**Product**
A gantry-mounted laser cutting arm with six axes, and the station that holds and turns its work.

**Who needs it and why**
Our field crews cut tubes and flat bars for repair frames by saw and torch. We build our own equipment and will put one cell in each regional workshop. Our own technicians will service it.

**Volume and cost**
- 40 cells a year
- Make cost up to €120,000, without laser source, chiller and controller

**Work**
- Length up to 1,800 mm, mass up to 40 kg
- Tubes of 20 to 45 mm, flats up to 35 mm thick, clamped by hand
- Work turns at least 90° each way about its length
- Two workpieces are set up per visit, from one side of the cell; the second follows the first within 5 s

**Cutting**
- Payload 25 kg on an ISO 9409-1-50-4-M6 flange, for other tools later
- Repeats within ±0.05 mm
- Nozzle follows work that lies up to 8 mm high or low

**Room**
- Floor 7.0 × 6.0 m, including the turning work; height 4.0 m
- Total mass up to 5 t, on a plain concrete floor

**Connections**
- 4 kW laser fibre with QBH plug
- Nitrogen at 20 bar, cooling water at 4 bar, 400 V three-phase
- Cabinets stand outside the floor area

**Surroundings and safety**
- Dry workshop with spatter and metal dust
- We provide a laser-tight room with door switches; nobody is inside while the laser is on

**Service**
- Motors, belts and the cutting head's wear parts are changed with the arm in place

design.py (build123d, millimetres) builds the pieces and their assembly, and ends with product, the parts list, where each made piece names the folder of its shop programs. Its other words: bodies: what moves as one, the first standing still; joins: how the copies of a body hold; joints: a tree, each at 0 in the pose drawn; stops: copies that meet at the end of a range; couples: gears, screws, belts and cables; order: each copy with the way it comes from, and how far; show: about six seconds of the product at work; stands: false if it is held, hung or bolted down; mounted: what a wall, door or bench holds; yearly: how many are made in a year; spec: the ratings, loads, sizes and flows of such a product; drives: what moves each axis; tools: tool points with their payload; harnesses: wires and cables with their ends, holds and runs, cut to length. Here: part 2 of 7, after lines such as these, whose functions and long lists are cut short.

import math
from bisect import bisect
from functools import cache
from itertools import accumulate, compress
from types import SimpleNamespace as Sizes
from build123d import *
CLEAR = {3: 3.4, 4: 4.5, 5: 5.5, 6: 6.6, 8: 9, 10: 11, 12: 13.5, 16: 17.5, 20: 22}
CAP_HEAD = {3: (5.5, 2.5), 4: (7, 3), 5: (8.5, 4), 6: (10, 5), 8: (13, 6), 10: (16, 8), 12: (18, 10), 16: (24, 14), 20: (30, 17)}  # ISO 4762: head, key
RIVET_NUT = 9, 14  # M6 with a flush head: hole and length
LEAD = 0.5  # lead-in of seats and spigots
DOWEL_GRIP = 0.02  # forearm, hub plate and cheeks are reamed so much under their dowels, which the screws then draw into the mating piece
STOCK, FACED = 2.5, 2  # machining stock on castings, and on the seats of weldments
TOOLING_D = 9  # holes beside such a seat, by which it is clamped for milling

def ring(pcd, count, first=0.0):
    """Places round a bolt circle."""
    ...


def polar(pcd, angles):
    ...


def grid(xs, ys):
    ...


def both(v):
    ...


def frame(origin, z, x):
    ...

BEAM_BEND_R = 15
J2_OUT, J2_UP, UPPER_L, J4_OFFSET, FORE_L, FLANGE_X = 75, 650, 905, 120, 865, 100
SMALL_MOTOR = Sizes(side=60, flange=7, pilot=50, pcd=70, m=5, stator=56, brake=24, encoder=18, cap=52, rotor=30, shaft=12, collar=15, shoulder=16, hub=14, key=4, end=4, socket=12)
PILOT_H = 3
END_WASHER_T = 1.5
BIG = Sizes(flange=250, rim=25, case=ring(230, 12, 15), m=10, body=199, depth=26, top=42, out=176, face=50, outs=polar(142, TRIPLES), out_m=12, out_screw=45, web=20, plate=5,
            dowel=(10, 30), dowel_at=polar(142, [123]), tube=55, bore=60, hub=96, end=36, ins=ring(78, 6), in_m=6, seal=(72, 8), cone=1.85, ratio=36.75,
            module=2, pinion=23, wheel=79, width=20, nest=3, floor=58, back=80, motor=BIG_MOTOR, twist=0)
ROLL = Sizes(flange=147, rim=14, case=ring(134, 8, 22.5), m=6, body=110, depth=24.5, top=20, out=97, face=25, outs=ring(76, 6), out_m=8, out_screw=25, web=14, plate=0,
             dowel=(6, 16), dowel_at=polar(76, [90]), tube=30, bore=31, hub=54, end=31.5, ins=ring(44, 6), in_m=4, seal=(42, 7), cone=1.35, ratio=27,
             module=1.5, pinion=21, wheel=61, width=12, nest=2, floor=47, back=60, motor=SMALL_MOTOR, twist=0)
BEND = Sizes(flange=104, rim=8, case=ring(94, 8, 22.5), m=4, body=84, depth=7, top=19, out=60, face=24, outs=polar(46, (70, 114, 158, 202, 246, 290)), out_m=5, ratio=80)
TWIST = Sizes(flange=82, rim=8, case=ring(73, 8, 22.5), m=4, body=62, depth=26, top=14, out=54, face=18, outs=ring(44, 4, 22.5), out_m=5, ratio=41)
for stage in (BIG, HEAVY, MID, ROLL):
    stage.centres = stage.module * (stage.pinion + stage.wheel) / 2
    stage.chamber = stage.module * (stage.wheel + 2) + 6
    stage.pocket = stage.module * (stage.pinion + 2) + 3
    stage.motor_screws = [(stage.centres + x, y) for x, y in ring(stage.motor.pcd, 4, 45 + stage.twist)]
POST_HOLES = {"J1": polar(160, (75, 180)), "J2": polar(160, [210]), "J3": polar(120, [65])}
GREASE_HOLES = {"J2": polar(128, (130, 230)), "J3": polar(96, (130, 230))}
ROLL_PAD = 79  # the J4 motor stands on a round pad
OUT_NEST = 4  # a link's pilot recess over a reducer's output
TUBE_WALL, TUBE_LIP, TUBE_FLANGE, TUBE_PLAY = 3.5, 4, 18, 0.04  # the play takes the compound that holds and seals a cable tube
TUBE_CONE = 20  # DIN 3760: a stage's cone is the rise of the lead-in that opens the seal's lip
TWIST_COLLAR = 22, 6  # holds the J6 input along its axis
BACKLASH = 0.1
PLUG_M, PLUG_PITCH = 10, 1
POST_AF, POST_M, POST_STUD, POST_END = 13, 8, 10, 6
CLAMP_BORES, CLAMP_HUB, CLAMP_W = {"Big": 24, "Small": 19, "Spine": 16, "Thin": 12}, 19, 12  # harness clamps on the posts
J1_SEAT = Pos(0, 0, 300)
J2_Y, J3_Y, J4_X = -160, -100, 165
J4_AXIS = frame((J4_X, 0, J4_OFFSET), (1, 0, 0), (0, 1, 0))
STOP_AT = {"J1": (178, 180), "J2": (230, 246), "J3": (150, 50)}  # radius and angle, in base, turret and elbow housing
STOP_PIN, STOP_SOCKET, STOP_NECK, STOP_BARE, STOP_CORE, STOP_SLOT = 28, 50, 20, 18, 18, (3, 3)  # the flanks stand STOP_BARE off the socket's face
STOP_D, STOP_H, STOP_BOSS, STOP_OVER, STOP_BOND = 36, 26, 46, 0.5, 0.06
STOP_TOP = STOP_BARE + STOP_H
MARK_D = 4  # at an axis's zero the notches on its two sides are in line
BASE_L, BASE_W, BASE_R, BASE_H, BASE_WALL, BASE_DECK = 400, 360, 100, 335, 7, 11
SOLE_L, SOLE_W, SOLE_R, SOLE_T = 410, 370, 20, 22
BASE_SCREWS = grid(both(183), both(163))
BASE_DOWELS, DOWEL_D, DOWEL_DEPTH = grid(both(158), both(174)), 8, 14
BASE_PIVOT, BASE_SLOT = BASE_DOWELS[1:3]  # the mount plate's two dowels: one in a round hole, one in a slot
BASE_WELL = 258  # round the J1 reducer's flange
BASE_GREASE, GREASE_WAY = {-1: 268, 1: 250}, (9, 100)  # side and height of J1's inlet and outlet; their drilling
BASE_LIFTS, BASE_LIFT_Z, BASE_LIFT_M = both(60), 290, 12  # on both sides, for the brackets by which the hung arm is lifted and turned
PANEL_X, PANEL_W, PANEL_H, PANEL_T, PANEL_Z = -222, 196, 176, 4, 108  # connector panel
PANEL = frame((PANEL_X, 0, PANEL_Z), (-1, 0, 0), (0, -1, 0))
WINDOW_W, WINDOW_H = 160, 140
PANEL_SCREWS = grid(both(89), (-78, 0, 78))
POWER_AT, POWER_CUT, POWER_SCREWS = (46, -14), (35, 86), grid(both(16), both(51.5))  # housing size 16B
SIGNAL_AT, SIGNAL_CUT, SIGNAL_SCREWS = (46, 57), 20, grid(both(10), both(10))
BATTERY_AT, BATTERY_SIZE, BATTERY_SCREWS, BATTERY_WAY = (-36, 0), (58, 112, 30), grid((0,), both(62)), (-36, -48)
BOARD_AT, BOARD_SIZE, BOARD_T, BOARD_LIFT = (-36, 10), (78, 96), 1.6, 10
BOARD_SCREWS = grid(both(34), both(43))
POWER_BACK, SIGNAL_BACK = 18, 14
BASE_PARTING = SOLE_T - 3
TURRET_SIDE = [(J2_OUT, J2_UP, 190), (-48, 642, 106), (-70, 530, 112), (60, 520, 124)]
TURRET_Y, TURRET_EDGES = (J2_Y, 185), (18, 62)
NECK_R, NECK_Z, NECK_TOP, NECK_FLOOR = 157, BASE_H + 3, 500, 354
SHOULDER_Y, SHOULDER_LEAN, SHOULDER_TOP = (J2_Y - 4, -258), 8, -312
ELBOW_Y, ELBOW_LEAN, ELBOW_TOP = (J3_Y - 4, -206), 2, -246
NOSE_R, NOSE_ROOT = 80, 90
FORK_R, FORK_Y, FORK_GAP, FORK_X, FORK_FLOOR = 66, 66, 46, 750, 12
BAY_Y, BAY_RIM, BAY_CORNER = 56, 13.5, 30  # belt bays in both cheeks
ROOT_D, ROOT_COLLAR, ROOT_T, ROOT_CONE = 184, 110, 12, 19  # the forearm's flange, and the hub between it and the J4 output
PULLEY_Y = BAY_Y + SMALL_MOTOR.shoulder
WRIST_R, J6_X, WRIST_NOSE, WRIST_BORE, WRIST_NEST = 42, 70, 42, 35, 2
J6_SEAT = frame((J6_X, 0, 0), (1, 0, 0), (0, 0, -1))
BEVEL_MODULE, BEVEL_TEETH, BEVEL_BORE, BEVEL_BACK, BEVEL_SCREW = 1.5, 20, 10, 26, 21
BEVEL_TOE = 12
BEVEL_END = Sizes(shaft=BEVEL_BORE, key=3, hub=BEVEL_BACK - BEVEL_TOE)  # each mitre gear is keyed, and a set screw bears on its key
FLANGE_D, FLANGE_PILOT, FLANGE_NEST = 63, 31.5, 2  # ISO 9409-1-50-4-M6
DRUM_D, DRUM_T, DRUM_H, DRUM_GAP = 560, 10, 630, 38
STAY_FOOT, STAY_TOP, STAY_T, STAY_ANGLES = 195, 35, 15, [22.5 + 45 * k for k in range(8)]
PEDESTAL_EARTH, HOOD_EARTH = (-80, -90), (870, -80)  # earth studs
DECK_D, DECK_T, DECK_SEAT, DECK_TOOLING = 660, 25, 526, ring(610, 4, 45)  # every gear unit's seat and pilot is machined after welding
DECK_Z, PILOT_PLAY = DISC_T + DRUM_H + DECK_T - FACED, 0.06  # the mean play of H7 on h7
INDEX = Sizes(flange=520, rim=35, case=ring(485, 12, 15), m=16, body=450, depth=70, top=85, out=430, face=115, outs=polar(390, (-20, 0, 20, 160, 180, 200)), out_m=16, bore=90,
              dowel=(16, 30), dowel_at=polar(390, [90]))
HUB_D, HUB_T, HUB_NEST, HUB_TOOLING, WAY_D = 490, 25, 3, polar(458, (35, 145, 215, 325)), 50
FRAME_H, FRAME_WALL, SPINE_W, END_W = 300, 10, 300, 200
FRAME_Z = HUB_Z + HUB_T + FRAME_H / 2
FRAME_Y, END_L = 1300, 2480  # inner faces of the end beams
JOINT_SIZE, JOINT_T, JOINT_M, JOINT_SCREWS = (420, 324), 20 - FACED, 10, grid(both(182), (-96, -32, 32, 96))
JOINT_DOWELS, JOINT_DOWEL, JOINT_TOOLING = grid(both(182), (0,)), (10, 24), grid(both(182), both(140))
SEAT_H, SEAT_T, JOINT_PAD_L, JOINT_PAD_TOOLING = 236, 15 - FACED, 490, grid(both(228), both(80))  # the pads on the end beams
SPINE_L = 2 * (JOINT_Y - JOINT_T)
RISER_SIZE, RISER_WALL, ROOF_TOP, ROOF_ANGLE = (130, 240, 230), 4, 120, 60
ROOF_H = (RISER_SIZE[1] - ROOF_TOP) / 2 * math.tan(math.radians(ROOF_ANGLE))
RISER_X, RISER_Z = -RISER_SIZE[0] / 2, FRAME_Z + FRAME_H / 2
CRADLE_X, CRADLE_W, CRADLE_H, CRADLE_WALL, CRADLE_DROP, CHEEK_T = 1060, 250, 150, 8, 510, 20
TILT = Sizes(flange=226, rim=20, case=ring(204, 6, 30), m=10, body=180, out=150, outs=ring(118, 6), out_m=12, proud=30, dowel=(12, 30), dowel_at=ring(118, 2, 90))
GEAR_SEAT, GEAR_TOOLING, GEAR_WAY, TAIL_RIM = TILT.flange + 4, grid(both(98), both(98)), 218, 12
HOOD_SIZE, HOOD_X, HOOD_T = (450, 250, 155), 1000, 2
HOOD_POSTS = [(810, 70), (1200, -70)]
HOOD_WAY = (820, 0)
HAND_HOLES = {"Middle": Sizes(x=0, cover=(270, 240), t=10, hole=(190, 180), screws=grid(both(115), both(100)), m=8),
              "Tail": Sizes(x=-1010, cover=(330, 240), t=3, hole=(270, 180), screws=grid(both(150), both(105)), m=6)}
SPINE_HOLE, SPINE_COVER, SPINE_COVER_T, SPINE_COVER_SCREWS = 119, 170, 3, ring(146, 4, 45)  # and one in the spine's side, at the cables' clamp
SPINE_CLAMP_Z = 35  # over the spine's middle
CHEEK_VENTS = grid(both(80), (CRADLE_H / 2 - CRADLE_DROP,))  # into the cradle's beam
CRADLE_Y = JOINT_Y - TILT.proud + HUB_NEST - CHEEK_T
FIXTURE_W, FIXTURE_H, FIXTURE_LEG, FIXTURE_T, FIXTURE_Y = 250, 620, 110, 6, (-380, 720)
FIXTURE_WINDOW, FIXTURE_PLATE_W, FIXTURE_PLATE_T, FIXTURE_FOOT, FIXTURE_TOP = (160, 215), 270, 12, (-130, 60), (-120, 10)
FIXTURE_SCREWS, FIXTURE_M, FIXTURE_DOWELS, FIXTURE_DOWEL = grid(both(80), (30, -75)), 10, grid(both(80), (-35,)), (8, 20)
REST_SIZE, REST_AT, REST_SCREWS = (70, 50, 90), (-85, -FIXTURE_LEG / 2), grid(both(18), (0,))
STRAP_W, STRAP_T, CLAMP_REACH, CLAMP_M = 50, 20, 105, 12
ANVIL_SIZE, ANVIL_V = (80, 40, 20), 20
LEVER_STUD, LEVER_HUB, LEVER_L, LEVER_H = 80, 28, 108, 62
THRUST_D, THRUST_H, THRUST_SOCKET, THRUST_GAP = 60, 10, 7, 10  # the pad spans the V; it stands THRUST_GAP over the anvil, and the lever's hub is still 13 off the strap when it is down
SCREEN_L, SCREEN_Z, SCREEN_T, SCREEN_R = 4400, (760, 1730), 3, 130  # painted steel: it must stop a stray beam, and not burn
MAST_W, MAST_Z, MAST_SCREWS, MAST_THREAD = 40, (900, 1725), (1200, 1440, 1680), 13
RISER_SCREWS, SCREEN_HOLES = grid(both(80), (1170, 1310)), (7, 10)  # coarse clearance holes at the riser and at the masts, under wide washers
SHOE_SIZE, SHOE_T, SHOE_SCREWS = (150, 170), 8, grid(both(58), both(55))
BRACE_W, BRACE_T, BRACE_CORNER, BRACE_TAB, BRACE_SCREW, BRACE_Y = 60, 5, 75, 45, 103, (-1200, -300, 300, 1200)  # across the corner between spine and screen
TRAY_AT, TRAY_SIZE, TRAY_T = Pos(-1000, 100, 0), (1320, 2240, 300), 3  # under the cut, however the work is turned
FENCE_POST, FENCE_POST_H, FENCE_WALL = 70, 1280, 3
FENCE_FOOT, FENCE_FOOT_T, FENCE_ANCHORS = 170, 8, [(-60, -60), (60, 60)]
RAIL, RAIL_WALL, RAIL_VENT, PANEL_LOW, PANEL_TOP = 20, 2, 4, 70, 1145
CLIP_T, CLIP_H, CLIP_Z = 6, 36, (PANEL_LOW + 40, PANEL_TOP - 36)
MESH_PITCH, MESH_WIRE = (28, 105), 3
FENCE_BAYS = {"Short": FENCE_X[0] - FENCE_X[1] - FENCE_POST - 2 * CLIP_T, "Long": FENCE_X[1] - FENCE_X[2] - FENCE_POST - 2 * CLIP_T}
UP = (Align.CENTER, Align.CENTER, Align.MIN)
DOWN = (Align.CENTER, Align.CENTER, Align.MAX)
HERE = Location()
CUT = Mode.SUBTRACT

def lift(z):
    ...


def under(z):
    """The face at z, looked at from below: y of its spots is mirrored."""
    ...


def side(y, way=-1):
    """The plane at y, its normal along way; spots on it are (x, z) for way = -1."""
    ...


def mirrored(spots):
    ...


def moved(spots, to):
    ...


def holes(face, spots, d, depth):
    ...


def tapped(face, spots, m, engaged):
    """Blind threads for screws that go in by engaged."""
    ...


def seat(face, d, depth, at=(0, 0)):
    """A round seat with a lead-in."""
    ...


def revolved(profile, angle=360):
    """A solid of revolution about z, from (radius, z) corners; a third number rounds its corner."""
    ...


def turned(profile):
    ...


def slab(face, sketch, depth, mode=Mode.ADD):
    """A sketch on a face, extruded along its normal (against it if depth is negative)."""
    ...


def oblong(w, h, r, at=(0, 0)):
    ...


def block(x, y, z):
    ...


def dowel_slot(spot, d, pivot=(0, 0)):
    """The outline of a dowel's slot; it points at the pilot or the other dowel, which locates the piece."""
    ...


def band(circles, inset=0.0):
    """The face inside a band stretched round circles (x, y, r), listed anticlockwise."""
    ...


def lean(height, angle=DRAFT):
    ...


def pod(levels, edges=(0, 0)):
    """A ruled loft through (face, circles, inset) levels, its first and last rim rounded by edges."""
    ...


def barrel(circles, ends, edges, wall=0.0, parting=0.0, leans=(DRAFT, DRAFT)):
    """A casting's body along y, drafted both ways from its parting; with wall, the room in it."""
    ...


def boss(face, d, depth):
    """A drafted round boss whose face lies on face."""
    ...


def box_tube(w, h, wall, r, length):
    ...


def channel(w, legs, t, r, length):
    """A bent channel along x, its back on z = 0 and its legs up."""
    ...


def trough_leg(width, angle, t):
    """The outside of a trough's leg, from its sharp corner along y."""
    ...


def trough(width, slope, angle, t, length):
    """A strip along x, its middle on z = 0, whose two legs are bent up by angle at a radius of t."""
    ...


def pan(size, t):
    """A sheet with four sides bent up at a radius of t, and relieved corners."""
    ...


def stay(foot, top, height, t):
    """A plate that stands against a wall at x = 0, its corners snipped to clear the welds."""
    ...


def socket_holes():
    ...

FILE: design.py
def make_pedestal_drum():
    """Rolled, with a gap toward -x for the socket plate."""
    with BuildPart() as drum:
        with BuildSketch(Plane.XZ.rotated((0, 0, 180 + DRUM_GAP / 2))):
            with Locations((DRUM_D / 2 - DRUM_T, 0)):
                Rectangle(DRUM_T, DRUM_H, align=Align.MIN)
        revolve(axis=Axis.Z, revolution_arc=360 - DRUM_GAP)
    return drum.part


@cache
def make_pedestal_rib():
    with BuildPart() as rib:
        stay(STAY_FOOT, STAY_TOP, DRUM_H, STAY_T)
    return rib.part


def make_pedestal_deck():
    """z = 0 is the seat of the index gear."""
    with BuildPart() as deck:
        with Locations(lift(FACED)):
            Cylinder(DECK_D / 2, DECK_T, align=DOWN)
        holes(lift(FACED), [(0, 0)], DECK_SEAT, FACED)
        seat(HERE, INDEX.body, DECK_T)
        holes(HERE, INDEX.case, INDEX.m, DECK_T)
        holes(lift(FACED), DECK_TOOLING, TOOLING_D, DECK_T)
    return deck.part


def make_hub_plate():
    with BuildPart() as plate:
        Cylinder(HUB_D / 2, HUB_T, align=UP)
        holes(lift(HUB_T), [(0, 0)], INDEX.bore, HUB_T)
        holes(lift(HUB_T), HUB_TOOLING, TOOLING_D, HUB_T)
        seat(under(0), INDEX.out, HUB_NEST)
        holes(lift(HUB_T), INDEX.outs, CLEAR[INDEX.out_m], HUB_T)
        holes(under(HUB_NEST), mirrored(INDEX.dowel_at), INDEX.dowel[0] - DOWEL_GRIP, INDEX.dowel[1] / 2 + 1)
    return plate.part


SPINE_TOP = lift(SPINE_L / 2) * side(FRAME_H / 2, 1)
SPINE = side(SPINE_L / 2)  # the spine, its hand hole and the post of its clamp, about the frame's middle
SPINE_SIDE = frame((SPINE_W / 2, 0, 0), (1, 0, 0), (0, 1, 0))
SPINE_POST = frame((FRAME_WALL - SPINE_W / 2, -(CLAMP_HUB + CLAMP_BORES["Spine"]) / 2 - 1, SPINE_CLAMP_Z), (1, 0, 0), (0, 1, 0))


def make_spine():
    with BuildPart() as spine:
        box_tube(SPINE_W, FRAME_H, FRAME_WALL, 2 * FRAME_WALL, SPINE_L)
        holes(side(-FRAME_H / 2), [(0, SPINE_L / 2)], WAY_D, FRAME_WALL)
        holes(SPINE_TOP, [(RISER_X, 0)], WAY_D, FRAME_WALL)
        holes(SPINE_TOP, grid((-BRACE_SCREW,), BRACE_Y), 8, FRAME_WALL)
        holes(SPINE.inverse() * SPINE_SIDE, [(0, 0)], SPINE_HOLE, FRAME_WALL)
        holes(SPINE.inverse() * SPINE_SIDE, SPINE_COVER_SCREWS, 6, FRAME_WALL)
        holes(SPINE.inverse() * SPINE_POST, [(0, 0)], POST_M, FRAME_WALL)
    return spine.part


def make_spine_cover():
    with BuildPart() as cover:
        Cylinder(SPINE_COVER / 2, SPINE_COVER_T, align=UP)
        holes(lift(SPINE_COVER_T), SPINE_COVER_SCREWS, CLEAR[6], SPINE_COVER_T)
    return cover.part


@cache
def make_spine_flange():
    """z = 0 is its joint face."""
    with BuildPart() as plate:
        slab(lift(-FACED), oblong(*JOINT_SIZE, 10), JOINT_T + FACED)
        add(block(both(JOINT_SIZE[0]), both(SEAT_H / 2 + 2), (-FACED, 0)), mode=CUT)
        for spots, d in ((JOINT_SCREWS, CLEAR[JOINT_M]), (JOINT_DOWELS, JOINT_DOWEL[0]), (JOINT_TOOLING, TOOLING_D), ([(0, 0)], 4 * WAY_D)):
            holes(lift(JOINT_T), spots, d, JOINT_T + FACED)
    return plate.part


@cache
def make_joint_pad():
    t = SEAT_T + FACED
    with BuildPart() as pad:
        slab(HERE, oblong(JOINT_PAD_L, SEAT_H, 10), t)
        add(block(both(JOINT_SIZE[0] / 2 + 2), both(SEAT_H), (SEAT_T, t)), mode=CUT)
        for spots, d in ((JOINT_SCREWS, JOINT_M), (JOINT_DOWELS, JOINT_DOWEL[0]), (JOINT_PAD_TOOLING, TOOLING_D), ([(0, 0)], 4 * WAY_D)):
            holes(lift(t), spots, d, t)
    return pad.part


@cache
def make_gear_pad():
    t = SEAT_T + FACED
    with BuildPart() as pad:
        slab(HERE, oblong(SEAT_H, SEAT_H, 10), t)
        holes(lift(t), GEAR_TOOLING, TOOLING_D, t)
        holes(lift(t), [(0, 0)], GEAR_SEAT, FACED)
        seat(lift(SEAT_T), TILT.body, SEAT_T)
        holes(lift(SEAT_T), TILT.case, TILT.m, SEAT_T)
    return pad.part


RISER_FACE = frame((-RISER_X, 0, -RISER_Z), (1, 0, 0), (0, 1, 0))


def make_riser():
    with BuildPart() as riser:
        box_tube(*RISER_SIZE[:2], RISER_WALL, 3 * RISER_WALL, RISER_SIZE[2])
        holes(RISER_FACE, RISER_SCREWS, RIVET_NUT[0], RISER_WALL)
    return riser.part


ROOF_SLOPE = math.hypot(ROOF_H, (RISER_SIZE[1] - ROOF_TOP) / 2) - RISER_WALL / math.tan(math.radians(ROOF_ANGLE))  # leaves a groove for the seam to the riser


def make_riser_lid():
    with BuildPart() as lid:
        trough(ROOF_TOP, ROOF_SLOPE, ROOF_ANGLE, RISER_WALL, RISER_SIZE[0] - 2 * RISER_WALL)
    return lid.part


@cache
def make_riser_gable():
    with BuildPart() as gable:
        with BuildSketch() as outline:
            Trapezoid(RISER_SIZE[1], ROOF_H, ROOF_ANGLE, align=(Align.CENTER, Align.MIN))
            fillet(outline.vertices().group_by(Axis.Y)[-1], 2 * RISER_WALL)
        extrude(amount=RISER_WALL)
    return gable.part


BRACE_SPAN = BRACE_CORNER * math.sqrt(2)
BRACE_HOLES = [Rot(0, 0, a) * trough_leg(BRACE_SPAN, 45, BRACE_T) * Pos(0, BRACE_SCREW - BRACE_CORNER, BRACE_T) for a in (0, 180)]  # at the spine and at the screen


@cache
def make_screen_brace():
    with BuildPart() as brace:
        trough(BRACE_SPAN, BRACE_TAB, 45, BRACE_T, BRACE_W)
        for face, d in zip(BRACE_HOLES, (CLEAR[8], 8)):
            holes(face, [(0, 0)], d, BRACE_T)
    return brace.part


@cache
def make_end_beam_inner():
    with BuildPart() as half:
        channel(FRAME_H, END_W / 2, FRAME_WALL, BEAM_BEND_R, END_L)
        web = lift(FRAME_WALL)
        holes(web, JOINT_SCREWS + JOINT_DOWELS, CLEAR[12], FRAME_WALL)
        holes(web, [(0, 0)], 4 * WAY_D, FRAME_WALL)
        holes(web, [(-CRADLE_X, 0)], GEAR_WAY, FRAME_WALL)
        holes(web, [(CRADLE_X, 0)], TILT.body + 6, FRAME_WALL)
    return half.part


@cache
def make_end_beam_outer():
    with BuildPart() as half:
        channel(FRAME_H, END_W / 2, FRAME_WALL, BEAM_BEND_R, END_L)
        web = lift(FRAME_WALL)
        holes(web, [(CRADLE_X, 0)], GEAR_WAY, FRAME_WALL)
        holes(web, mirrored([*HOOD_POSTS, HOOD_EARTH]), POST_M, FRAME_WALL)
        holes(web, mirrored([HOOD_WAY]), WAY_D, FRAME_WALL)
        for h in HAND_HOLES.values():
            slab(HERE, oblong(*h.hole, 30, (h.x, 0)), FRAME_WALL, CUT)
            holes(web, moved(h.screws, (h.x, 0)), h.m, FRAME_WALL)
    return half.part


def hand_cover(h):
    slab(HERE, oblong(*h.cover, 8), h.t)
    holes(lift(h.t), h.screws, CLEAR[h.m], h.t)


@cache
def make_middle_cover():
    """Carries the shoe of a screen's mast."""
    h = HAND_HOLES["Middle"]
    with BuildPart() as cover:
        hand_cover(h)
        holes(lift(h.t), SHOE_SCREWS, 10, h.t)
    return cover.part


@cache
def make_tail_cover():
    with BuildPart() as cover:
        hand_cover(HAND_HOLES["Tail"])
    return cover.part


@cache
def make_end_beam_cap():
    with BuildPart() as cap:
        slab(HERE, oblong(END_W - 2 * FRAME_WALL, FRAME_H - 2 * FRAME_WALL, BEAM_BEND_R + 1), FRAME_WALL)
    return cap.part


@cache
def make_motor_hood():
    with BuildPart() as hood:
        pan(HOOD_SIZE, HOOD_T)
        holes(lift(HOOD_T), mirrored(moved(HOOD_POSTS, (-HOOD_X, 0))), CLEAR[POST_END], HOOD_T)
        holes(lift(HOOD_T), mirrored(moved([HOOD_EARTH], (-HOOD_X, 0))), CLEAR[5], HOOD_T)
    return hood.part


CHEEK_SIDE = [(0, 0, CRADLE_W / 2 + 10), *((x, -CRADLE_DROP, 10) for x in both(CRADLE_W / 2))]


@cache
def make_cradle_cheek():
    with BuildPart() as cheek:
        slab(HERE, band(CHEEK_SIDE), CHEEK_T)
        holes(lift(CHEEK_T), CHEEK_VENTS, TOOLING_D, CHEEK_T)
        seat(under(0), TILT.out, HUB_NEST)
        holes(lift(CHEEK_T), TILT.outs, CLEAR[TILT.out_m], CHEEK_T)
        holes(lift(CHEEK_T), TILT.dowel_at, TILT.dowel[0] - DOWEL_GRIP, CHEEK_T)
    return cheek.part


FIXTURE_SEATS = [lift(CRADLE_Y - y) * side(CRADLE_H / 2, 1) for y in FIXTURE_Y]


@cache
def make_cradle_beam():
    with BuildPart() as beam:
        box_tube(CRADLE_W, CRADLE_H, CRADLE_WALL, 2 * CRADLE_WALL, 2 * CRADLE_Y)
        for face in FIXTURE_SEATS:
            holes(face, FIXTURE_SCREWS, FIXTURE_M, CRADLE_WALL)
            holes(face, FIXTURE_DOWELS, FIXTURE_DOWEL[0], CRADLE_WALL)
    return beam.part


STAND_H = FIXTURE_H - 2 * FIXTURE_PLATE_T


@cache
def make_fixture_stand():
    """A channel that is welded upright between a foot and a top."""
    with BuildPart() as stand:
        channel(FIXTURE_W, FIXTURE_LEG, FIXTURE_T, FIXTURE_T, STAND_H)
        for x in both(STAND_H / 4 - 10):
            slab(HERE, oblong(*FIXTURE_WINDOW[::-1], 10, (x, 0)), FIXTURE_T, CUT)
    return stand.part


def fixture_plate(ends):
    slab(HERE, oblong(FIXTURE_PLATE_W, ends[1] - ends[0], 5, (0, sum(ends) / 2)), FIXTURE_PLATE_T)


@cache
def make_fixture_foot():
    with BuildPart() as foot:
        fixture_plate(FIXTURE_FOOT)
        holes(lift(FIXTURE_PLATE_T), FIXTURE_SCREWS, CLEAR[FIXTURE_M], FIXTURE_PLATE_T)
        holes(lift(FIXTURE_PLATE_T), FIXTURE_DOWELS, FIXTURE_DOWEL[0], FIXTURE_PLATE_T)
    return foot.part


@cache
def make_fixture_top():
    with BuildPart() as top:
        fixture_plate(FIXTURE_TOP)
        holes(lift(FIXTURE_PLATE_T), moved(REST_SCREWS, REST_AT), CLAMP_M, FIXTURE_PLATE_T)
    return top.part


@cache
def make_fixture_anvil():
    w, h, t = ANVIL_SIZE
    with BuildPart() as anvil:
        with BuildSketch():
            Polygon((-w / 2, 0), (w / 2, 0), (w / 2, h), (ANVIL_V, h), (0, h - ANVIL_V), (-ANVIL_V, h), (-w / 2, h), align=None)
        extrude(amount=t / 2, both=True)
    return anvil.part


@cache
def make_fixture_rest():
    with BuildPart() as rest:
        Box(*REST_SIZE, align=UP)
        holes(lift(REST_SIZE[2]), REST_SCREWS, CLEAR[CLAMP_M], REST_SIZE[2])
    return rest.part


@cache
def make_fixture_strap():
    """Reaches from the rest over the anvil, and carries the pressure screw."""
    with BuildPart() as strap:
        slab(HERE, band([(REST_SCREWS[0][0] + 5, 0, STRAP_W / 2), (CLAMP_REACH, 0, STRAP_W / 2)]), STRAP_T)
        holes(lift(STRAP_T), REST_SCREWS, CLEAR[CLAMP_M], STRAP_T)
        holes(lift(STRAP_T), [(CLAMP_REACH, 0)], CLAMP_M, STRAP_T)
    return strap.part


@cache
def make_clamping_lever():
    """z = 0 is under its hub; the handle points along -x."""
    r = LEVER_HUB / 2
    with BuildPart() as lever:
        turned([(0, -LEVER_STUD), (CLAMP_M / 2 - 1, -LEVER_STUD), (CLAMP_M / 2, 1 - LEVER_STUD), (CLAMP_M / 2, 0), (r - 4, 0), (r - 4, 12), (r, 12), (r - 1, 42), (0, 44)])
        slab(side(8), band([(-4, 33, 8), (6 - LEVER_L, LEVER_H - 6, 6)]), 16)
    return lever.part


@cache
def make_thrust_pad():
    """z = 0 is its face. Its swivel isn't drawn."""
    r = THRUST_D / 2
    with BuildPart() as pad:
        turned([(0, 0), (r, 0), (r, THRUST_H / 2), (CLAMP_M, THRUST_H), (0, THRUST_H)])
        holes(lift(THRUST_H), [(0, 0)], CLAMP_M, THRUST_SOCKET + 1)
    return pad.part


SHOE_Y = FRAME_Y + END_W + HAND_HOLES["Middle"].t + SHOE_T
MAST_Y = SHOE_Y + MAST_W / 2
SCREEN_SCREWS = grid(both(MAST_Y), MAST_SCREWS) + grid(BRACE_Y, (RISER_Z + BRACE_SCREW,))


def make_screen():
    low, top = SCREEN_Z
    with BuildPart() as screen:
        slab(HERE, oblong(SCREEN_L, top - low, SCREEN_R, (0, (top + low) / 2)), SCREEN_T)
        slab(HERE, oblong(2 * (SHOE_Y + 3), 2 * (FRAME_Z + JOINT_SIZE[1] / 2 + 4), 10), SCREEN_T, CUT)
        holes(lift(SCREEN_T), SCREEN_SCREWS, SCREEN_HOLES[1], SCREEN_T)
        holes(lift(SCREEN_T), RISER_SCREWS, SCREEN_HOLES[0], SCREEN_T)
    return screen.part


@cache
def make_screen_mast():
    with BuildPart() as mast:
        Box(MAST_W, MAST_W, MAST_Z[1] - MAST_Z[0], align=UP)
        tapped(side(-MAST_W / 2), [(0, z - MAST_Z[0]) for z in MAST_SCREWS], 8, MAST_THREAD)
    return mast.part


@cache
def make_mast_shoe():
    with BuildPart() as shoe:
        slab(HERE, oblong(*SHOE_SIZE, 8), SHOE_T)
        holes(lift(SHOE_T), SHOE_SCREWS, CLEAR[10], SHOE_T)
    return shoe.part


INDEX_MOTOR = Pos(-130, 0, -INDEX.depth)


def make_index_case():
    """Hollow cycloidal gear unit with its servo motor hanging beside the bore."""
    g, pilot = INDEX, (INDEX.body - PILOT_PLAY) / 2
    with BuildPart() as case:
        turned([(g.bore / 2 + 6, -g.depth), (pilot, -g.depth), (pilot, 0), (g.flange / 2, 0), (g.flange / 2, g.rim), (g.body / 2, g.rim), (g.body / 2, g.top),
                (g.out / 2 + 0.05, g.top), (g.out / 2 + 0.05, 0), (g.bore / 2 + 6, 0)])
        holes(lift(g.rim), g.case, CLEAR[g.m], g.rim)
        slab(INDEX_MOTOR, oblong(150, 150, 20), -250)
        with Locations(INDEX_MOTOR * lift(-250)):
            Cylinder(55, 45, align=DOWN)
    return case.part


def make_index_output():
    g, pilot = INDEX, (INDEX.out - PILOT_PLAY) / 2
    with BuildPart() as output:
        turned([(g.bore / 2, -g.depth), (g.bore / 2 + 5, -g.depth), (g.bore / 2 + 5, 0.05), (pilot, 0.05), (pilot, g.face), (g.bore / 2, g.face)])
        tapped(lift(g.face), g.outs, g.out_m, 28)
        holes(lift(g.face), g.dowel_at, g.dowel[0], g.dowel[1] / 2)
    return output.part


@cache
def make_headstock_case():
    """Right-angle cycloidal gear unit with servo motor; z = 0 is its pad's face."""
    g, pilot, nose = TILT, (TILT.body - PILOT_PLAY) / 2, END_W + 2 * SEAT_T
    with BuildPart() as case:
        turned([(0, -70), (g.body / 2 - 8, -70), (g.body / 2 - 8, -g.rim), (g.flange / 2, -g.rim), (g.flange / 2, 0), (pilot, 0), (pilot, nose + 10),
                (g.out / 2 + 0.05, nose + 10), (g.out / 2 + 0.05, nose - 60), (0, nose - 60)])
        holes(HERE, g.case, CLEAR[g.m], g.rim)
        slab(lift(-45), oblong(130, 90, 12, (-15, 0)), -85)
        slab(frame((-60, 0, -95), (-1, 0, 0), (0, 1, 0)), oblong(80, 70, 10), 140)
    return case.part


@cache
def make_tailstock_case():
    """Flanged bearing unit; z = 0 is its pad's face."""
    g, pilot = TILT, (TILT.body - PILOT_PLAY) / 2
    with BuildPart() as case:
        turned([(0, -70), (pilot, -70), (pilot, 0), (g.flange / 2, 0), (g.flange / 2, TAIL_RIM), (g.out / 2 + 0.05, TAIL_RIM), (g.out / 2 + 0.05, -60), (0, -60)])
        holes(lift(TAIL_RIM), g.case, CLEAR[g.m], TAIL_RIM)
    return case.part


@cache
def make_cradle_spindle():
    """The turning part of headstock and tailstock; z = 0 is level with the end beam's inner pads."""
    g, pilot = TILT, (TILT.out - PILOT_PLAY) / 2
    with BuildPart() as spindle:
        turned([(0, -59.95), (pilot, -59.95), (pilot, g.proud - LEAD), (pilot - LEAD, g.proud), (0, g.proud)])
        tapped(lift(g.proud), g.outs, g.out_m, 23)
        holes(lift(g.proud), g.dowel_at, g.dowel[0], g.dowel[1] / 2)
    return spindle.part


# ================================================================ slag tray and fence
def make_slag_tray():
    with BuildPart() as tray:
        pan(TRAY_SIZE, TRAY_T)
    return tray.part


@cache
def make_fence_post():
    with BuildPart() as post:
        box_tube(FENCE_POST, FENCE_POST, FENCE_WALL, 2 * FENCE_WALL, FENCE_POST_H)
        holes(frame((FENCE_POST / 2, 0, -FENCE_FOOT_T), (1, 0, 0), (0, 1, 0)), grid((0,), CLIP_Z), RIVET_NUT[0], FENCE_POST)
    return post.part


@cache
def make_fence_foot():
    with BuildPart() as foot:
        slab(HERE, oblong(FENCE_FOOT, FENCE_FOOT, 20), FENCE_FOOT_T)
        holes(lift(FENCE_FOOT_T), FENCE_ANCHORS + [(0, 0)], CLEAR[10], FENCE_FOOT_T)
    return foot.part


@cache
def make_fence_clip():
    """A collar round the post, with a fork for a panel's stile on each side."""
    outer = FENCE_POST + 2 * CLIP_T
    with BuildPart() as clip:
        with BuildSketch():
            RectangleRounded(outer, outer, 10)
            RectangleRounded(outer + 2 * RAIL - 4, RAIL + 11, 3)
            RectangleRounded(FENCE_POST + 0.8, FENCE_POST + 0.8, 2 * FENCE_WALL - 1, mode=CUT)
            with Locations(*grid(both(outer / 2 + RAIL), (0,))):
                Rectangle(2 * RAIL, RAIL + 0.6, mode=CUT)
        extrude(amount=CLIP_H / 2, both=True)
        holes(frame((outer / 2, 0, 0), (1, 0, 0), (0, 1, 0)), [(0, 0)], CLEAR[6], outer)
    return clip.part


@cache
def make_post_cap():
    """Its ribs, which grip in the tube, aren't drawn."""
    with BuildPart() as cap:
        slab(HERE, oblong(FENCE_POST, FENCE_POST, 2 * FENCE_WALL), 4)
        slab(HERE, oblong(FENCE_POST - 2 * FENCE_WALL, FENCE_POST - 2 * FENCE_WALL, FENCE_WALL), -14)
        slab(HERE, oblong(FENCE_POST - 12, FENCE_POST - 12, 2), -14, CUT)
    return cap.part


@cache
def make_fence_stile():
    with BuildPart() as stile:
        box_tube(RAIL, RAIL, RAIL_WALL, RAIL_WALL + 1, PANEL_TOP - PANEL_LOW)
        holes(frame((RAIL / 2, 0, -PANEL_LOW), (1, 0, 0), (0, 1, 0)), grid((0,), CLIP_Z), CLEAR[6], RAIL)
    return stile.part


def fence_rail(width):
    with BuildPart() as rail:
        box_tube(RAIL, RAIL, RAIL_WALL, RAIL_WALL + 1, width - 2 * RAIL)
        holes(side(-RAIL / 2), [(0, width / 2 - RAIL)], RAIL_VENT, RAIL_WALL)
    return rail.part


@cache
def make_short_rail():
    return fence_rail(FENCE_BAYS["Short"])


@cache
def make_long_rail():
    return fence_rail(FENCE_BAYS["Long"])


@cache
def make_mesh(width):
    """Welded wire mesh; its wires are drawn square and in one plane."""
    w, h = width - 2 * RAIL - 4, PANEL_TOP - PANEL_LOW - RAIL
    counts = [round(size / pitch) for size, pitch in zip((w, h), MESH_PITCH)]
    px, py = (w - MESH_WIRE) / counts[0], (h - MESH_WIRE) / counts[1]
    gaps = [Wire.make_rect(px - MESH_WIRE, py - MESH_WIRE).moved(at) for at in GridLocations(px, py, *counts).local_locations]
    with BuildPart() as mesh:
        extrude(Face(Wire.make_rect(w, h), gaps), MESH_WIRE, dir=(0, 0, 1), clean=False)
    return mesh.part

# ================================================================ motors, reducers and gears
def keyseat(m, start):
    """A DIN 6885 keyseat toward +x in a shaft end that begins at start."""
    floor = frame((m.shaft / 2 - 0.6 * m.key, 0, start + m.hub / 2), (1, 0, 0), (0, 0, 1))
    slab(floor, band([((key_length(m) - m.key) / 2 * s, 0, m.key / 2) for s in (1, -1)]), m.key, CUT)


def key_length(m):
    return {14: 10, 18: 14, 22: 18}[m.hub]


def shaft_end(m, start):
    """A keyed shaft end with a tapped centre."""
    keyseat(m, start)
    tapped(lift(start + m.hub - 0.5), [(0, 0)], m.end, 2 * m.end - 2)


def shaft_tip(m, start):
    r, end = m.shaft / 2 - 0.005, start + m.hub - 0.5
    return [(r, start), (r, end - LEAD), (r - LEAD, end), (0, end)]


def socket_z(m):
    """Heights of the power and the encoder socket."""
    return -m.stator + m.socket * 0.9, -m.stator - m.brake - m.encoder / 2


def socket_y(m):
    return m.side / 2 + m.socket * 0.3, m.cap / 2 + 4


def motor_stator(m):
    with BuildPart() as stator:
        slab(HERE, oblong(m.side, m.side, m.side / 14), -m.flange)
        with BuildSketch(Plane.XY.offset(-m.flange)):
            Rectangle(m.side, m.side)
            Rectangle(m.pcd - CAP_HEAD[m.m][0] - 2, m.pcd - CAP_HEAD[m.m][0] - 2, rotation=45, mode=Mode.INTERSECT)
        extrude(amount=m.flange - m.stator)
        Cylinder(m.pilot / 2 - 0.01, PILOT_H, align=UP)
        with Locations((0, socket_y(m)[0] - 1, socket_z(m)[0])):
            Box(m.socket * 1.2, m.socket * 0.8 + 2, m.socket * 1.4)
        holes(lift(PILOT_H), [(0, 0)], m.collar + 0.1, PILOT_H + m.stator)
        holes(lift(-m.flange), [(0, 0)], m.rotor + 1, m.stator - m.flange - 6)
        holes(HERE, ring(m.pcd, 4, 45), CLEAR[m.m], m.flange)
    return stator.part


def motor_rotor(m):
    tail, r = -m.stator - m.brake - 6, m.collar / 2
    with BuildPart() as rotor:
        turned([(0, tail), (r, tail), (r, 6.1 - m.stator), (m.rotor / 2, 6.1 - m.stator), (m.rotor / 2, -m.flange - 0.1), (r, -m.flange - 0.1), (r, m.shoulder), *shaft_tip(m, m.shoulder)])
        shaft_end(m, m.shoulder)
    return rotor.part


def motor_brake(m):
    with BuildPart() as brake:
        with Locations(lift(-m.stator)):
            Cylinder(m.side / 2 - 2, m.brake, align=DOWN)
        holes(lift(-m.stator), [(0, 0)], m.collar + 0.2, m.brake)
    return brake.part


def motor_encoder(m):
    back = -m.stator - m.brake
    with BuildPart() as encoder:
        with Locations(lift(back)):
            Cylinder(m.cap / 2, m.encoder, align=DOWN)
        fillet(encoder.edges().sort_by(Axis.Z)[0], 4)
        with Locations((0, socket_y(m)[1] - 3, socket_z(m)[1])):
            Box(m.socket * 1.2, 14, 14)
        holes(lift(back), [(0, 0)], m.cap - 8, m.encoder - 6)
    return encoder.part


def shaft_key(m):
    with BuildPart() as key:
        floor = frame((m.shaft / 2 - 0.6 * m.key, 0, m.hub / 2), (1, 0, 0), (0, 0, 1))
        slab(floor, band([((key_length(m) - m.key) / 2 * s, 0, m.key / 2) for s in (1, -1)]), m.key)
    return key.part


def end_washer(m):
    with BuildPart() as washer:
        Cylinder(m.shaft / 2 + 4, END_WASHER_T, align=UP)
        holes(lift(END_WASHER_T), [(0, 0)], CLEAR[m.end], END_WASHER_T)
    return washer.part


def reducer_case(g):
    """Pin ring or circular spline, with the outer races of the output bearing."""
    r, low = g.out / 2 + 0.05, 4 - g.depth
    with BuildPart() as case:
        turned([(reducer_bore(g) + 0.05, -g.depth), (g.body / 2 - 0.01 - LEAD, -g.depth), (g.body / 2 - 0.01, LEAD - g.depth), (g.body / 2 - 0.01, 0), (g.flange / 2, 0), (g.flange / 2, g.rim),
                (g.body / 2 - 0.01, g.rim), (g.body / 2 - 0.01, g.top), (r, g.top), (r, g.rim), (r + 2, g.rim), (r + 2, 0), (r, 0), (r, low), (reducer_bore(g) + 0.05, low)])
        holes(lift(g.rim), g.case, CLEAR[g.m], g.rim)
    return case.part


def reducer_bore(g):
    """Radius of the input where it runs in the unit."""
    return g.bore / 2 + 4 if hasattr(g, "tube") else SMALL_MOTOR.collar / 2


def reducer_output(g):
    r, low, inner = g.out / 2 - 0.01, 4.05 - g.depth, reducer_bore(g) + 0.05
    mouth = g.tube / 2 if hasattr(g, "tube") else 0
    with BuildPart() as output:
        turned([(inner, low), (r, low), (r, 0.05), (r + 2, 0.05), (r + 2, g.rim - 0.05), (r, g.rim - 0.05), (r, g.face - LEAD), (r - LEAD, g.face), (mouth, g.face), (mouth, g.rim + 0.05), (inner, g.rim + 0.05)])
        if mouth:
            holes(lift(g.face), [(0, 0)], g.tube + TUBE_FLANGE, TUBE_LIP)
            holes(lift(g.face), g.dowel_at, g.dowel[0], g.dowel[1] / 2)
        tapped(lift(g.face), g.outs, g.out_m, 1.7 * g.out_m)
        if g is TWIST:
            holes(lift(g.rim + 0.05), [(0, 0)], TWIST_COLLAR[0] + 0.1, TWIST_COLLAR[1] + 0.1)
    return output.part


def reducer_input(g):
    """The hollow input of J1 to J4."""
    r = reducer_bore(g)
    with BuildPart() as shaft:
        turned([(g.bore / 2, -g.end), (g.hub / 2 - 0.01, -g.end), (g.hub / 2 - 0.01, -g.depth - 0.05), (r, -g.depth - 0.05), (r, g.rim), (g.bore / 2, g.rim)])
        holes(under(-g.end), g.ins, g.in_m, g.end - g.depth - 0.05)
    return shaft.part


def make_j5_input():
    """Drawn along its shaft, which points away from the output."""
    start, r = PULLEY_Y - BAY_Y - BEND.rim, reducer_bore(BEND)
    with BuildPart() as shaft:
        turned([(0, -BEND.rim), (r, -BEND.rim), (r, start), *shaft_tip(SMALL_MOTOR, start)])
        shaft_end(SMALL_MOTOR, start)
    return shaft.part


def make_j6_input():
    """z runs from the J5 axis toward the flange."""
    r, tip = reducer_bore(TWIST), BEVEL_BORE / 2 - 0.005
    with BuildPart() as shaft:
        turned([(0, BEVEL_TOE), (tip, BEVEL_TOE), (tip, BEVEL_BACK), (r, BEVEL_BACK), (r, J6_X + TWIST.rim), (0, J6_X + TWIST.rim)])
        with Locations(lift(J6_X + TWIST.rim)):
            Cylinder(TWIST_COLLAR[0] / 2, TWIST_COLLAR[1], align=DOWN)
        keyseat(BEVEL_END, BEVEL_TOE)
    return shaft.part


def tooth_half(teeth, module, radius):
    """Half the angle of a 20 degree involute tooth at a radius."""
    pressure, pitch = math.radians(20), teeth * module / 2
    base = pitch * math.cos(pressure)
    a = math.acos(min(base / radius, 1))
    return (math.pi * module / 2 - BACKLASH) / (2 * pitch) + math.tan(pressure) - pressure - math.tan(a) + a


def spur(teeth, module):
    """A spur gear's outline, with a tooth toward +x."""
    pitch = teeth * module / 2
    root, tip, foot = pitch - 1.25 * module, pitch + module, pitch - 0.85 * module
    at = lambda r, a: (r * math.cos(a), r * math.sin(a))
    half = lambda r: tooth_half(teeth, module, r)
    heel, edges = half(foot) + 0.22 * module / root, []
    for k in range(teeth):
        a = k * math.tau / teeth
        for s in (-1, 1):
            edges.append(Edge.make_line(at(root, a + s * heel), at(foot, a + s * half(foot))))
            edges.append(Edge.make_three_point_arc(*(at(r, a + s * half(r)) for r in (foot, pitch, tip))))
        edges.append(Edge.make_three_point_arc(at(tip, a - half(tip)), at(tip, a), at(tip, a + half(tip))))
        edges.append(Edge.make_line(at(root, a + heel), at(root, a + math.tau / teeth - heel)))
    return Face(Wire(edges))


def keyway_top(m):
    return m.shaft / 2 + 0.4 * m.key + 0.3


def keyed_bore(m):
    seat(lift(m.hub), m.shaft, m.hub)
    add(block((0, keyway_top(m)), both(m.key / 2), (0, m.hub)), mode=CUT)


def pinion(g):
    with BuildPart() as gear:
        slab(HERE, spur(g.pinion, g.module), g.motor.hub)
        keyed_bore(g.motor)
    return gear.part


def wheel(g):
    with BuildPart() as gear:
        slab(HERE, spur(g.wheel, g.module), g.width)
        holes(lift(g.width), [(0, 0)], g.bore, g.width)
        seat(lift(g.width), g.hub, g.nest)
        holes(under(0), g.ins, CLEAR[g.in_m], g.width)
        holes(under(0), [(0, 0)], g.hub + 2, g.in_m + 0.5)
    return gear.part


def cone_length(g):
    return round(g.cone / math.tan(math.radians(TUBE_CONE)), 1)


def cable_tube(g):
    """Lines a reducer's bore; its flange is caught between the output and the link."""
    r, inner, lip, end = g.tube / 2 - 0.02, g.tube / 2 - TUBE_WALL, (g.tube + TUBE_FLANGE - TUBE_PLAY) / 2, -g.face - g.back
    with BuildPart() as tube:
        turned([(inner + 0.8, end), (r - g.cone, end), (r, end + cone_length(g)), (r, -TUBE_LIP), (lip, -TUBE_LIP), (lip, 0), (inner + 2, 0), (inner, -2), (inner, end + 0.8)])
    return tube.part


def shaft_seal(g):
    r, (d, h) = g.tube / 2 - 0.02, g.seal
    with BuildPart() as seal:
        turned([(r, 0), (d / 2, 0), (d / 2, h), (d / 2 - 1.5, h), (d / 2 - 1.5, 1.5), (r + 2, 1.5), (r + 2, h - 1), (r, h - 1)])
    return seal.part


def gear_boss(g, top=0.0):
    """The metal that a casting has round a spur stage, with stock on the motor's face."""
    hub, bolts, back = g.chamber / 2 + 10, math.hypot(*g.case[0]) + g.m + 2, 1 - g.back if g is ROLL else -g.back - STOCK
    deep = -2.9 * g.m if g.m > 6 else -g.depth
    drum = revolved([(0, back), (hub, back), (max(hub + 2, g.body / 2 + 7), -g.depth - 10), (bolts, deep), (bolts + 1, top), (0, top)])
    pad = pod([(lift(z), [(x, y, g.motor.m + 4) for x, y in g.motor_screws], inset) for z, inset in ((back, 0), (-g.floor, -0.6))], (0, 5))
    at = Pos(g.centres, 0)
    round_pad = [at * boss(under(-g.back - STOCK), ROLL_PAD, 5)] * (g is ROLL)
    return drum.fuse(pad, at * revolved([(0, -g.floor - 2), (g.pocket / 2 + 9, -g.floor - 2), (g.pocket / 2 + 8, -g.depth + 6), (0, -g.depth + 6)]), *round_pad).clean()


def motor_face(g):
    """The outline, seen from the back, within which a gear boss is faced for its motor."""
    if g is ROLL:
        return Pos(g.centres, 0) * Face(Wire.make_circle(ROLL_PAD / 2 + 0.5))
    first, *_, last = mirrored(g.motor_screws)
    return band([(0, 0, g.chamber / 2 + 18), (*first, 14), (*last, 14)])


def gear_case(g, at, j):
    """Seats and threads for a reducer, its seal and its motor."""
    m, back = g.motor, at * under(-g.back)
    slab(back, motor_face(g), 5, CUT)
    seat(at, g.body, g.depth + 0.5)
    holes(at, [(0, 0)], g.chamber, g.floor)
    seat(at * lift(-g.floor), *g.seal)
    holes(at, [(0, 0)], g.tube + 4, g.back + STOCK)
    tapped(at, g.case, g.m, case_screw(g) - g.rim + 1.5)
    holes(back, [(g.centres, 0)], m.pilot, PILOT_H + 1)
    holes(back, [(g.centres, 0)], g.pocket, g.back - g.depth - 0.5)
    tapped(back, mirrored(g.motor_screws), m.m, motor_screw(g) - m.flange)
    if j in POST_HOLES:
        tapped(back, POST_HOLES[j], POST_M, POST_STUD)
    if j in GREASE_HOLES:
        holes(back, GREASE_HOLES[j], PLUG_M, g.back - g.floor)


def case_screw(g):
    return g.rim + {12: 17, 10: 15, 6: 11}[g.m]


def motor_screw(g):
    return {8: 25, 6: 20, 5: 14}[g.motor.m]


def output_seat(g, at):
    """Where a link is centred, dowelled and screwed on a reducer's output."""
    seat(at * under(-OUT_NEST), g.out, OUT_NEST)
    holes(at * lift(g.web), g.outs, CLEAR[g.out_m], g.web)
    slab(at, dowel_slot(*g.dowel_at, g.dowel[0]), g.web, CUT)
    holes(at * lift(g.web), [(0, 0)], g.tube + 2, g.web)


def triple(g, k, more=1):
    """The outline round three screws of an output."""
    return [(x, y, g.out_m + more) for x, y in g.outs[3 * k:3 * k + 3]]


def clamp_plate(g):
    """Spreads the load of three screw heads over the aluminium."""
    with BuildPart() as plate:
        slab(HERE, band(triple(g, 0)), g.plate)
        holes(lift(g.plate), g.outs[:3], CLEAR[g.out_m], g.plate)
    return plate.part


def stop_face(j):
    """Where the pin of a stop stands."""
    r, angle = STOP_AT[j]
    return {"J1": lift(BASE_H), "J2": side(J2_Y) * Pos(J2_OUT, J2_UP), "J3": side(J3_Y)}[j] * Pos(*polar(2 * r, [angle])[0])


def stop_boss(j, depth=STOP_SOCKET + POST_STUD + 10):
    return boss(stop_face(j) * under(-depth), STOP_BOSS - 4, depth - 2)


def stop_socket(j):
    seat(stop_face(j), STOP_PIN, STOP_SOCKET)
    tapped(stop_face(j) * lift(-STOP_SOCKET), [(0, 0)], POST_M, POST_STUD)


@cache
def make_stop_pin():
    """Screwed home in its socket by the slot; z = 0 is the socket's mouth."""
    r, neck, core, stud, floor = STOP_PIN / 2 - 0.02, STOP_NECK / 2, (STOP_CORE - STOP_BOND) / 2, POST_M / 2, -STOP_SOCKET
    with BuildPart() as pin:
        turned([(0, floor - POST_STUD), (stud - 0.8, floor - POST_STUD), (stud, floor + 0.8 - POST_STUD), (stud, floor - 2.5), (stud - 0.9, floor - 2.5), (stud - 0.9, floor), (r - 1, floor), (r, floor + 1),
                (r, neck - r), (neck, 0), (neck, STOP_BARE), (core, STOP_BARE), (core, STOP_TOP - 1), (core - 1, STOP_TOP), (0, STOP_TOP)])
        with Locations(lift(STOP_TOP)):
            Box(STOP_CORE, *STOP_SLOT, align=DOWN, mode=CUT)
    return pin.part


@cache
def make_stop_buffer():
    with BuildPart() as buffer:
        Cylinder(STOP_D / 2, STOP_H, align=UP)
        holes(lift(STOP_H), [(0, 0)], STOP_CORE, STOP_H)
    return buffer.part


# each piece's zero marks: face, place and depth
ZERO_MARKS = {
    "Base": {"J1": (lift(BASE_H), (0, -NECK_R - 3), 1.5)},
    "Turret": {"J1": (under(NECK_Z), (0, NECK_R), 10), "J2": (side(J2_Y), (J2_OUT, J2_UP - 166), 1.5)},
    "Upper arm": {"J2": (side(SHOULDER_Y[0], 1), (0, 161), 10), "J3": (side(ELBOW_Y[0], 1) * Pos(0, -UPPER_L), polar(252, [-110])[0], 10)},
    "Elbow housing": {"J3": (side(J3_Y), polar(260, [110])[0], 1.5), "J4": (J4_AXIS, (0, NOSE_R), 7)},
    "Forearm hub": {"J4": (lift(ROLL.web), (0, ROOT_D / 2), ROLL.web)},
    "Forearm": {"J5": (side(FORK_Y, 1), (FORE_L + FORK_R, 0), FORK_Y - FORK_GAP)},
    "Wrist housing": {"J5 and J6": (J6_SEAT, (0, TWIST.flange / 2), 12)},
    "Tool flange": {"J6": (HERE, (0, FLANGE_D / 2), 5)},
}


def zero_marks(piece):
    for face, spot, depth in ZERO_MARKS[piece].values():
        holes(face, [spot], MARK_D, depth)


@cache
def make_taper_plug():
    with BuildPart() as plug:  # DIN 906 M10 x 1; its taper isn't drawn
        Cylinder(PLUG_M / 2, 8, align=DOWN)
        hex_socket(0, 5, 4)
    return plug.part


@cache
def make_grease_plug():
    with BuildPart() as plug:  # DIN 908 M10 x 1
        turned([(0, -8), (PLUG_M / 2, -8), (PLUG_M / 2, 0), (7, 0), (7, 3), (0, 3)])
        hex_socket(3, 5, 5)
    return plug.part


def hex_socket(top, across, depth):
    with BuildSketch(Plane.XY.offset(top)) as outline:
        RegularPolygon(across / 2, 6, major_radius=False)
    extrude(outline.sketch, -depth, mode=CUT)


@cache
def hexagon_post(length, screw=False):
    """A post with a stud at its foot; screw: with a thread for a hood's screw at its top."""
    r, relief = POST_M / 2, 2.5
    with BuildPart() as post:
        with BuildSketch():
            RegularPolygon(POST_AF / 2, 6, major_radius=False)
        extrude(amount=length)
        turned([(0, -POST_STUD), (r - 0.8, -POST_STUD), (r, 0.8 - POST_STUD), (r, -relief), (r - 0.9, -relief), (r - 0.9, 0), (0, 0)])
        if screw:
            tapped(lift(length), [(0, 0)], POST_END, 12)
    return post.part


@cache
def tie_post(length):
    """A hexagon standoff M6, to which a harness is tied."""
    with BuildPart() as post:
        with BuildSketch():
            RegularPolygon(5, 6, major_radius=False)
        extrude(amount=length)
        Cylinder(3, 8, align=DOWN)
    return post.part


def clamp_centre(size):
    return Pos(CLAMP_HUB / 2 + 1 + CLAMP_BORES[size] / 2, 0, 0)


@cache
def harness_clamp(size):
    """Grips a post along z, and the harness along y."""
    r, half = CLAMP_BORES[size] / 2, CLAMP_W / 2
    with BuildPart() as clamp:
        with BuildSketch():
            Circle(CLAMP_HUB / 2)
            RegularPolygon(POST_AF / 2, 6, major_radius=False, mode=CUT)
        extrude(amount=half, both=True)
        add(clamp_centre(size) * side(0) * revolved([(r, -half), (r + 2.5, -half), (r + 2.5, half), (r, half)]))
    return clamp.part


# ================================================================ base
def corners(w, h, r):
    return [(sx * (w / 2 - r), sy * (h / 2 - r), r) for sx, sy in ((1, 1), (-1, 1), (-1, -1), (1, -1))]


@cache
def base_skin(stock=0.0):
    walls, sole = corners(BASE_L, BASE_W, BASE_R), corners(SOLE_L, SOLE_W, SOLE_R)
    body = pod([(lift(SOLE_T), walls, 0), (lift(BASE_H), walls, lean(BASE_H - SOLE_T, 1.1))], (0, 10))
    low = lean(BASE_PARTING + stock)
    foot = pod([(lift(-stock), sole, low), (lift(BASE_PARTING), sole, 0), (lift(SOLE_T), sole, 0.5)])
    pad = [(x + PANEL_X + 38.5, y, r) for x, y, r in corners(80, PANEL_W + 12, 8)]
    top = PANEL_Z + PANEL_H / 2 + 6
    nose = pod([(lift(-stock), pad, low - 4), (lift(BASE_PARTING), pad, -4), (lift(top), pad, lean(top - BASE_PARTING, 1.1) - 4)], (0, 4))
    return body.fuse(foot, nose, boss(stop_face("J1"), STOP_BOSS, BASE_H - top + 10)).clean()


def base_side(way, x, z):
    """A place on one of the base's long sides."""
    return frame((x, way * (BASE_W / 2 - lean(z - SOLE_T, 1.1)), z), (0, way, 0), (1, 0, 0))


BASE_PORTS = [base_side(way, 0, z) for way, z in BASE_GREASE.items()]
BASE_LIFT_HOLES = [base_side(way, x, BASE_LIFT_Z) for way, x in grid(both(1), BASE_LIFTS)]


@cache
def base_room():
    walls, top = corners(BASE_L, BASE_W, BASE_R), BASE_H - BASE_DECK
    room = pod([(lift(-STOCK), walls, BASE_WALL), (lift(top), walls, BASE_WALL + lean(top - SOLE_T, 1.1))], (0, 8))
    well = J1_SEAT * revolved([(0, -10), (BASE_WELL / 2, -10), (BASE_WELL / 2 + 9, -4), (BASE_WELL / 2 + 10, 40), (0, 40)])
    ribs = [boss(at * lift(-4), 20, 85) for at in BASE_PORTS] + [boss(at * under(-28), 26, 24) for at in BASE_LIFT_HOLES]
    return room.cut(J1_SEAT * gear_boss(BIG), well, stop_boss("J1"), *ribs)


def panel_window():
    return PANEL * lift(STOCK) * Solid.extrude(oblong(WINDOW_W, WINDOW_H, 12), (0, 0, -50))


def make_base():
    with BuildPart() as base:
        add(base_skin())
        add(base_room(), mode=CUT)
        add(block((PANEL_X - 10, PANEL_X), both(BASE_W), (-1, BASE_H)), mode=CUT)
        holes(lift(BASE_H), [(0, 0)], BASE_WELL, BASE_H - J1_SEAT.position.Z)
        gear_case(BIG, J1_SEAT, "J1")
        holes(lift(SOLE_T), BASE_SCREWS, CLEAR[16], SOLE_T)
        holes(lift(SOLE_T), [spot for spot in BASE_DOWELS if spot != BASE_SLOT], DOWEL_D, SOLE_T)
        slab(HERE, dowel_slot(BASE_SLOT, DOWEL_D, BASE_PIVOT), SOLE_T, CUT)
        stop_socket("J1")
        for at in BASE_PORTS:
            holes(at * lift(1), [(0, 0)], *GREASE_WAY)
            holes(at * lift(1), [(0, 0)], PLUG_M, 13)
        for at in BASE_LIFT_HOLES:
            tapped(at * lift(1), [(0, 0)], BASE_LIFT_M, 17)
        zero_marks("Base")
        add(panel_window(), mode=CUT)
        tapped(PANEL, PANEL_SCREWS, 5, 9)
    return base.part


def make_connector_panel():
    with BuildPart() as panel:
        slab(HERE, oblong(PANEL_W, PANEL_H, 6), PANEL_T)
        top = lift(PANEL_T)
        holes(top, PANEL_SCREWS, CLEAR[5], PANEL_T)
        socket_holes()
        holes(top, moved(BATTERY_SCREWS, BATTERY_AT), 4, PANEL_T)
        holes(top, moved(BOARD_SCREWS, BOARD_AT), 3, PANEL_T)
        holes(top, [BATTERY_WAY], 10, PANEL_T)
    return panel.part


@cache
def make_power_socket():
    """Bulkhead housing of a heavy-duty connector, size 16B."""
    with BuildPart() as socket:
        slab(HERE, oblong(43, 113, 4), 4)
        slab(HERE, oblong(41, 93, 4), 28)
        slab(HERE, oblong(33, 84, 3), -POWER_BACK)
        holes(lift(4), POWER_SCREWS, CLEAR[4], 4)
    return socket.part


@cache
def make_signal_socket():
    """M23 flanged socket."""
    with BuildPart() as socket:
        slab(HERE, oblong(26, 26, 3), 3)
        turned([(0, -SIGNAL_BACK), (9.5, -SIGNAL_BACK), (9.5, 0), (10.5, 0), (10.5, 22), (0, 22)])
        holes(lift(3), SIGNAL_SCREWS, CLEAR[3], 3)
    return socket.part


def make_battery_box():
    w, l, h = BATTERY_SIZE
    with BuildPart() as box:
        slab(HERE, oblong(w, l, 6), h)
        fillet(box.edges().group_by(Axis.Z)[-1], 3)
        slab(HERE, oblong(16, l + 22, 4), 3)
        holes(lift(3), BATTERY_SCREWS, CLEAR[4], 3)
    return box.part


def make_encoder_board():
    with BuildPart() as board:
        slab(HERE, oblong(*BOARD_SIZE, 2), BOARD_T)
        holes(lift(BOARD_T), BOARD_SCREWS, 3.2, BOARD_T)
    return board.part


@cache
def board_standoff(length):
    with BuildPart() as standoff:
        with BuildSketch():
            RegularPolygon(2.75, 6, major_radius=False)
        extrude(amount=length)
        Cylinder(1.5, PANEL_T, align=DOWN)
        holes(lift(length), [(0, 0)], 3, 7)
    return standoff.part


# ================================================================ turret
@cache
def turret_barrel(wall=0.0):
    return barrel(TURRET_SIDE, TURRET_Y, TURRET_EDGES, wall)
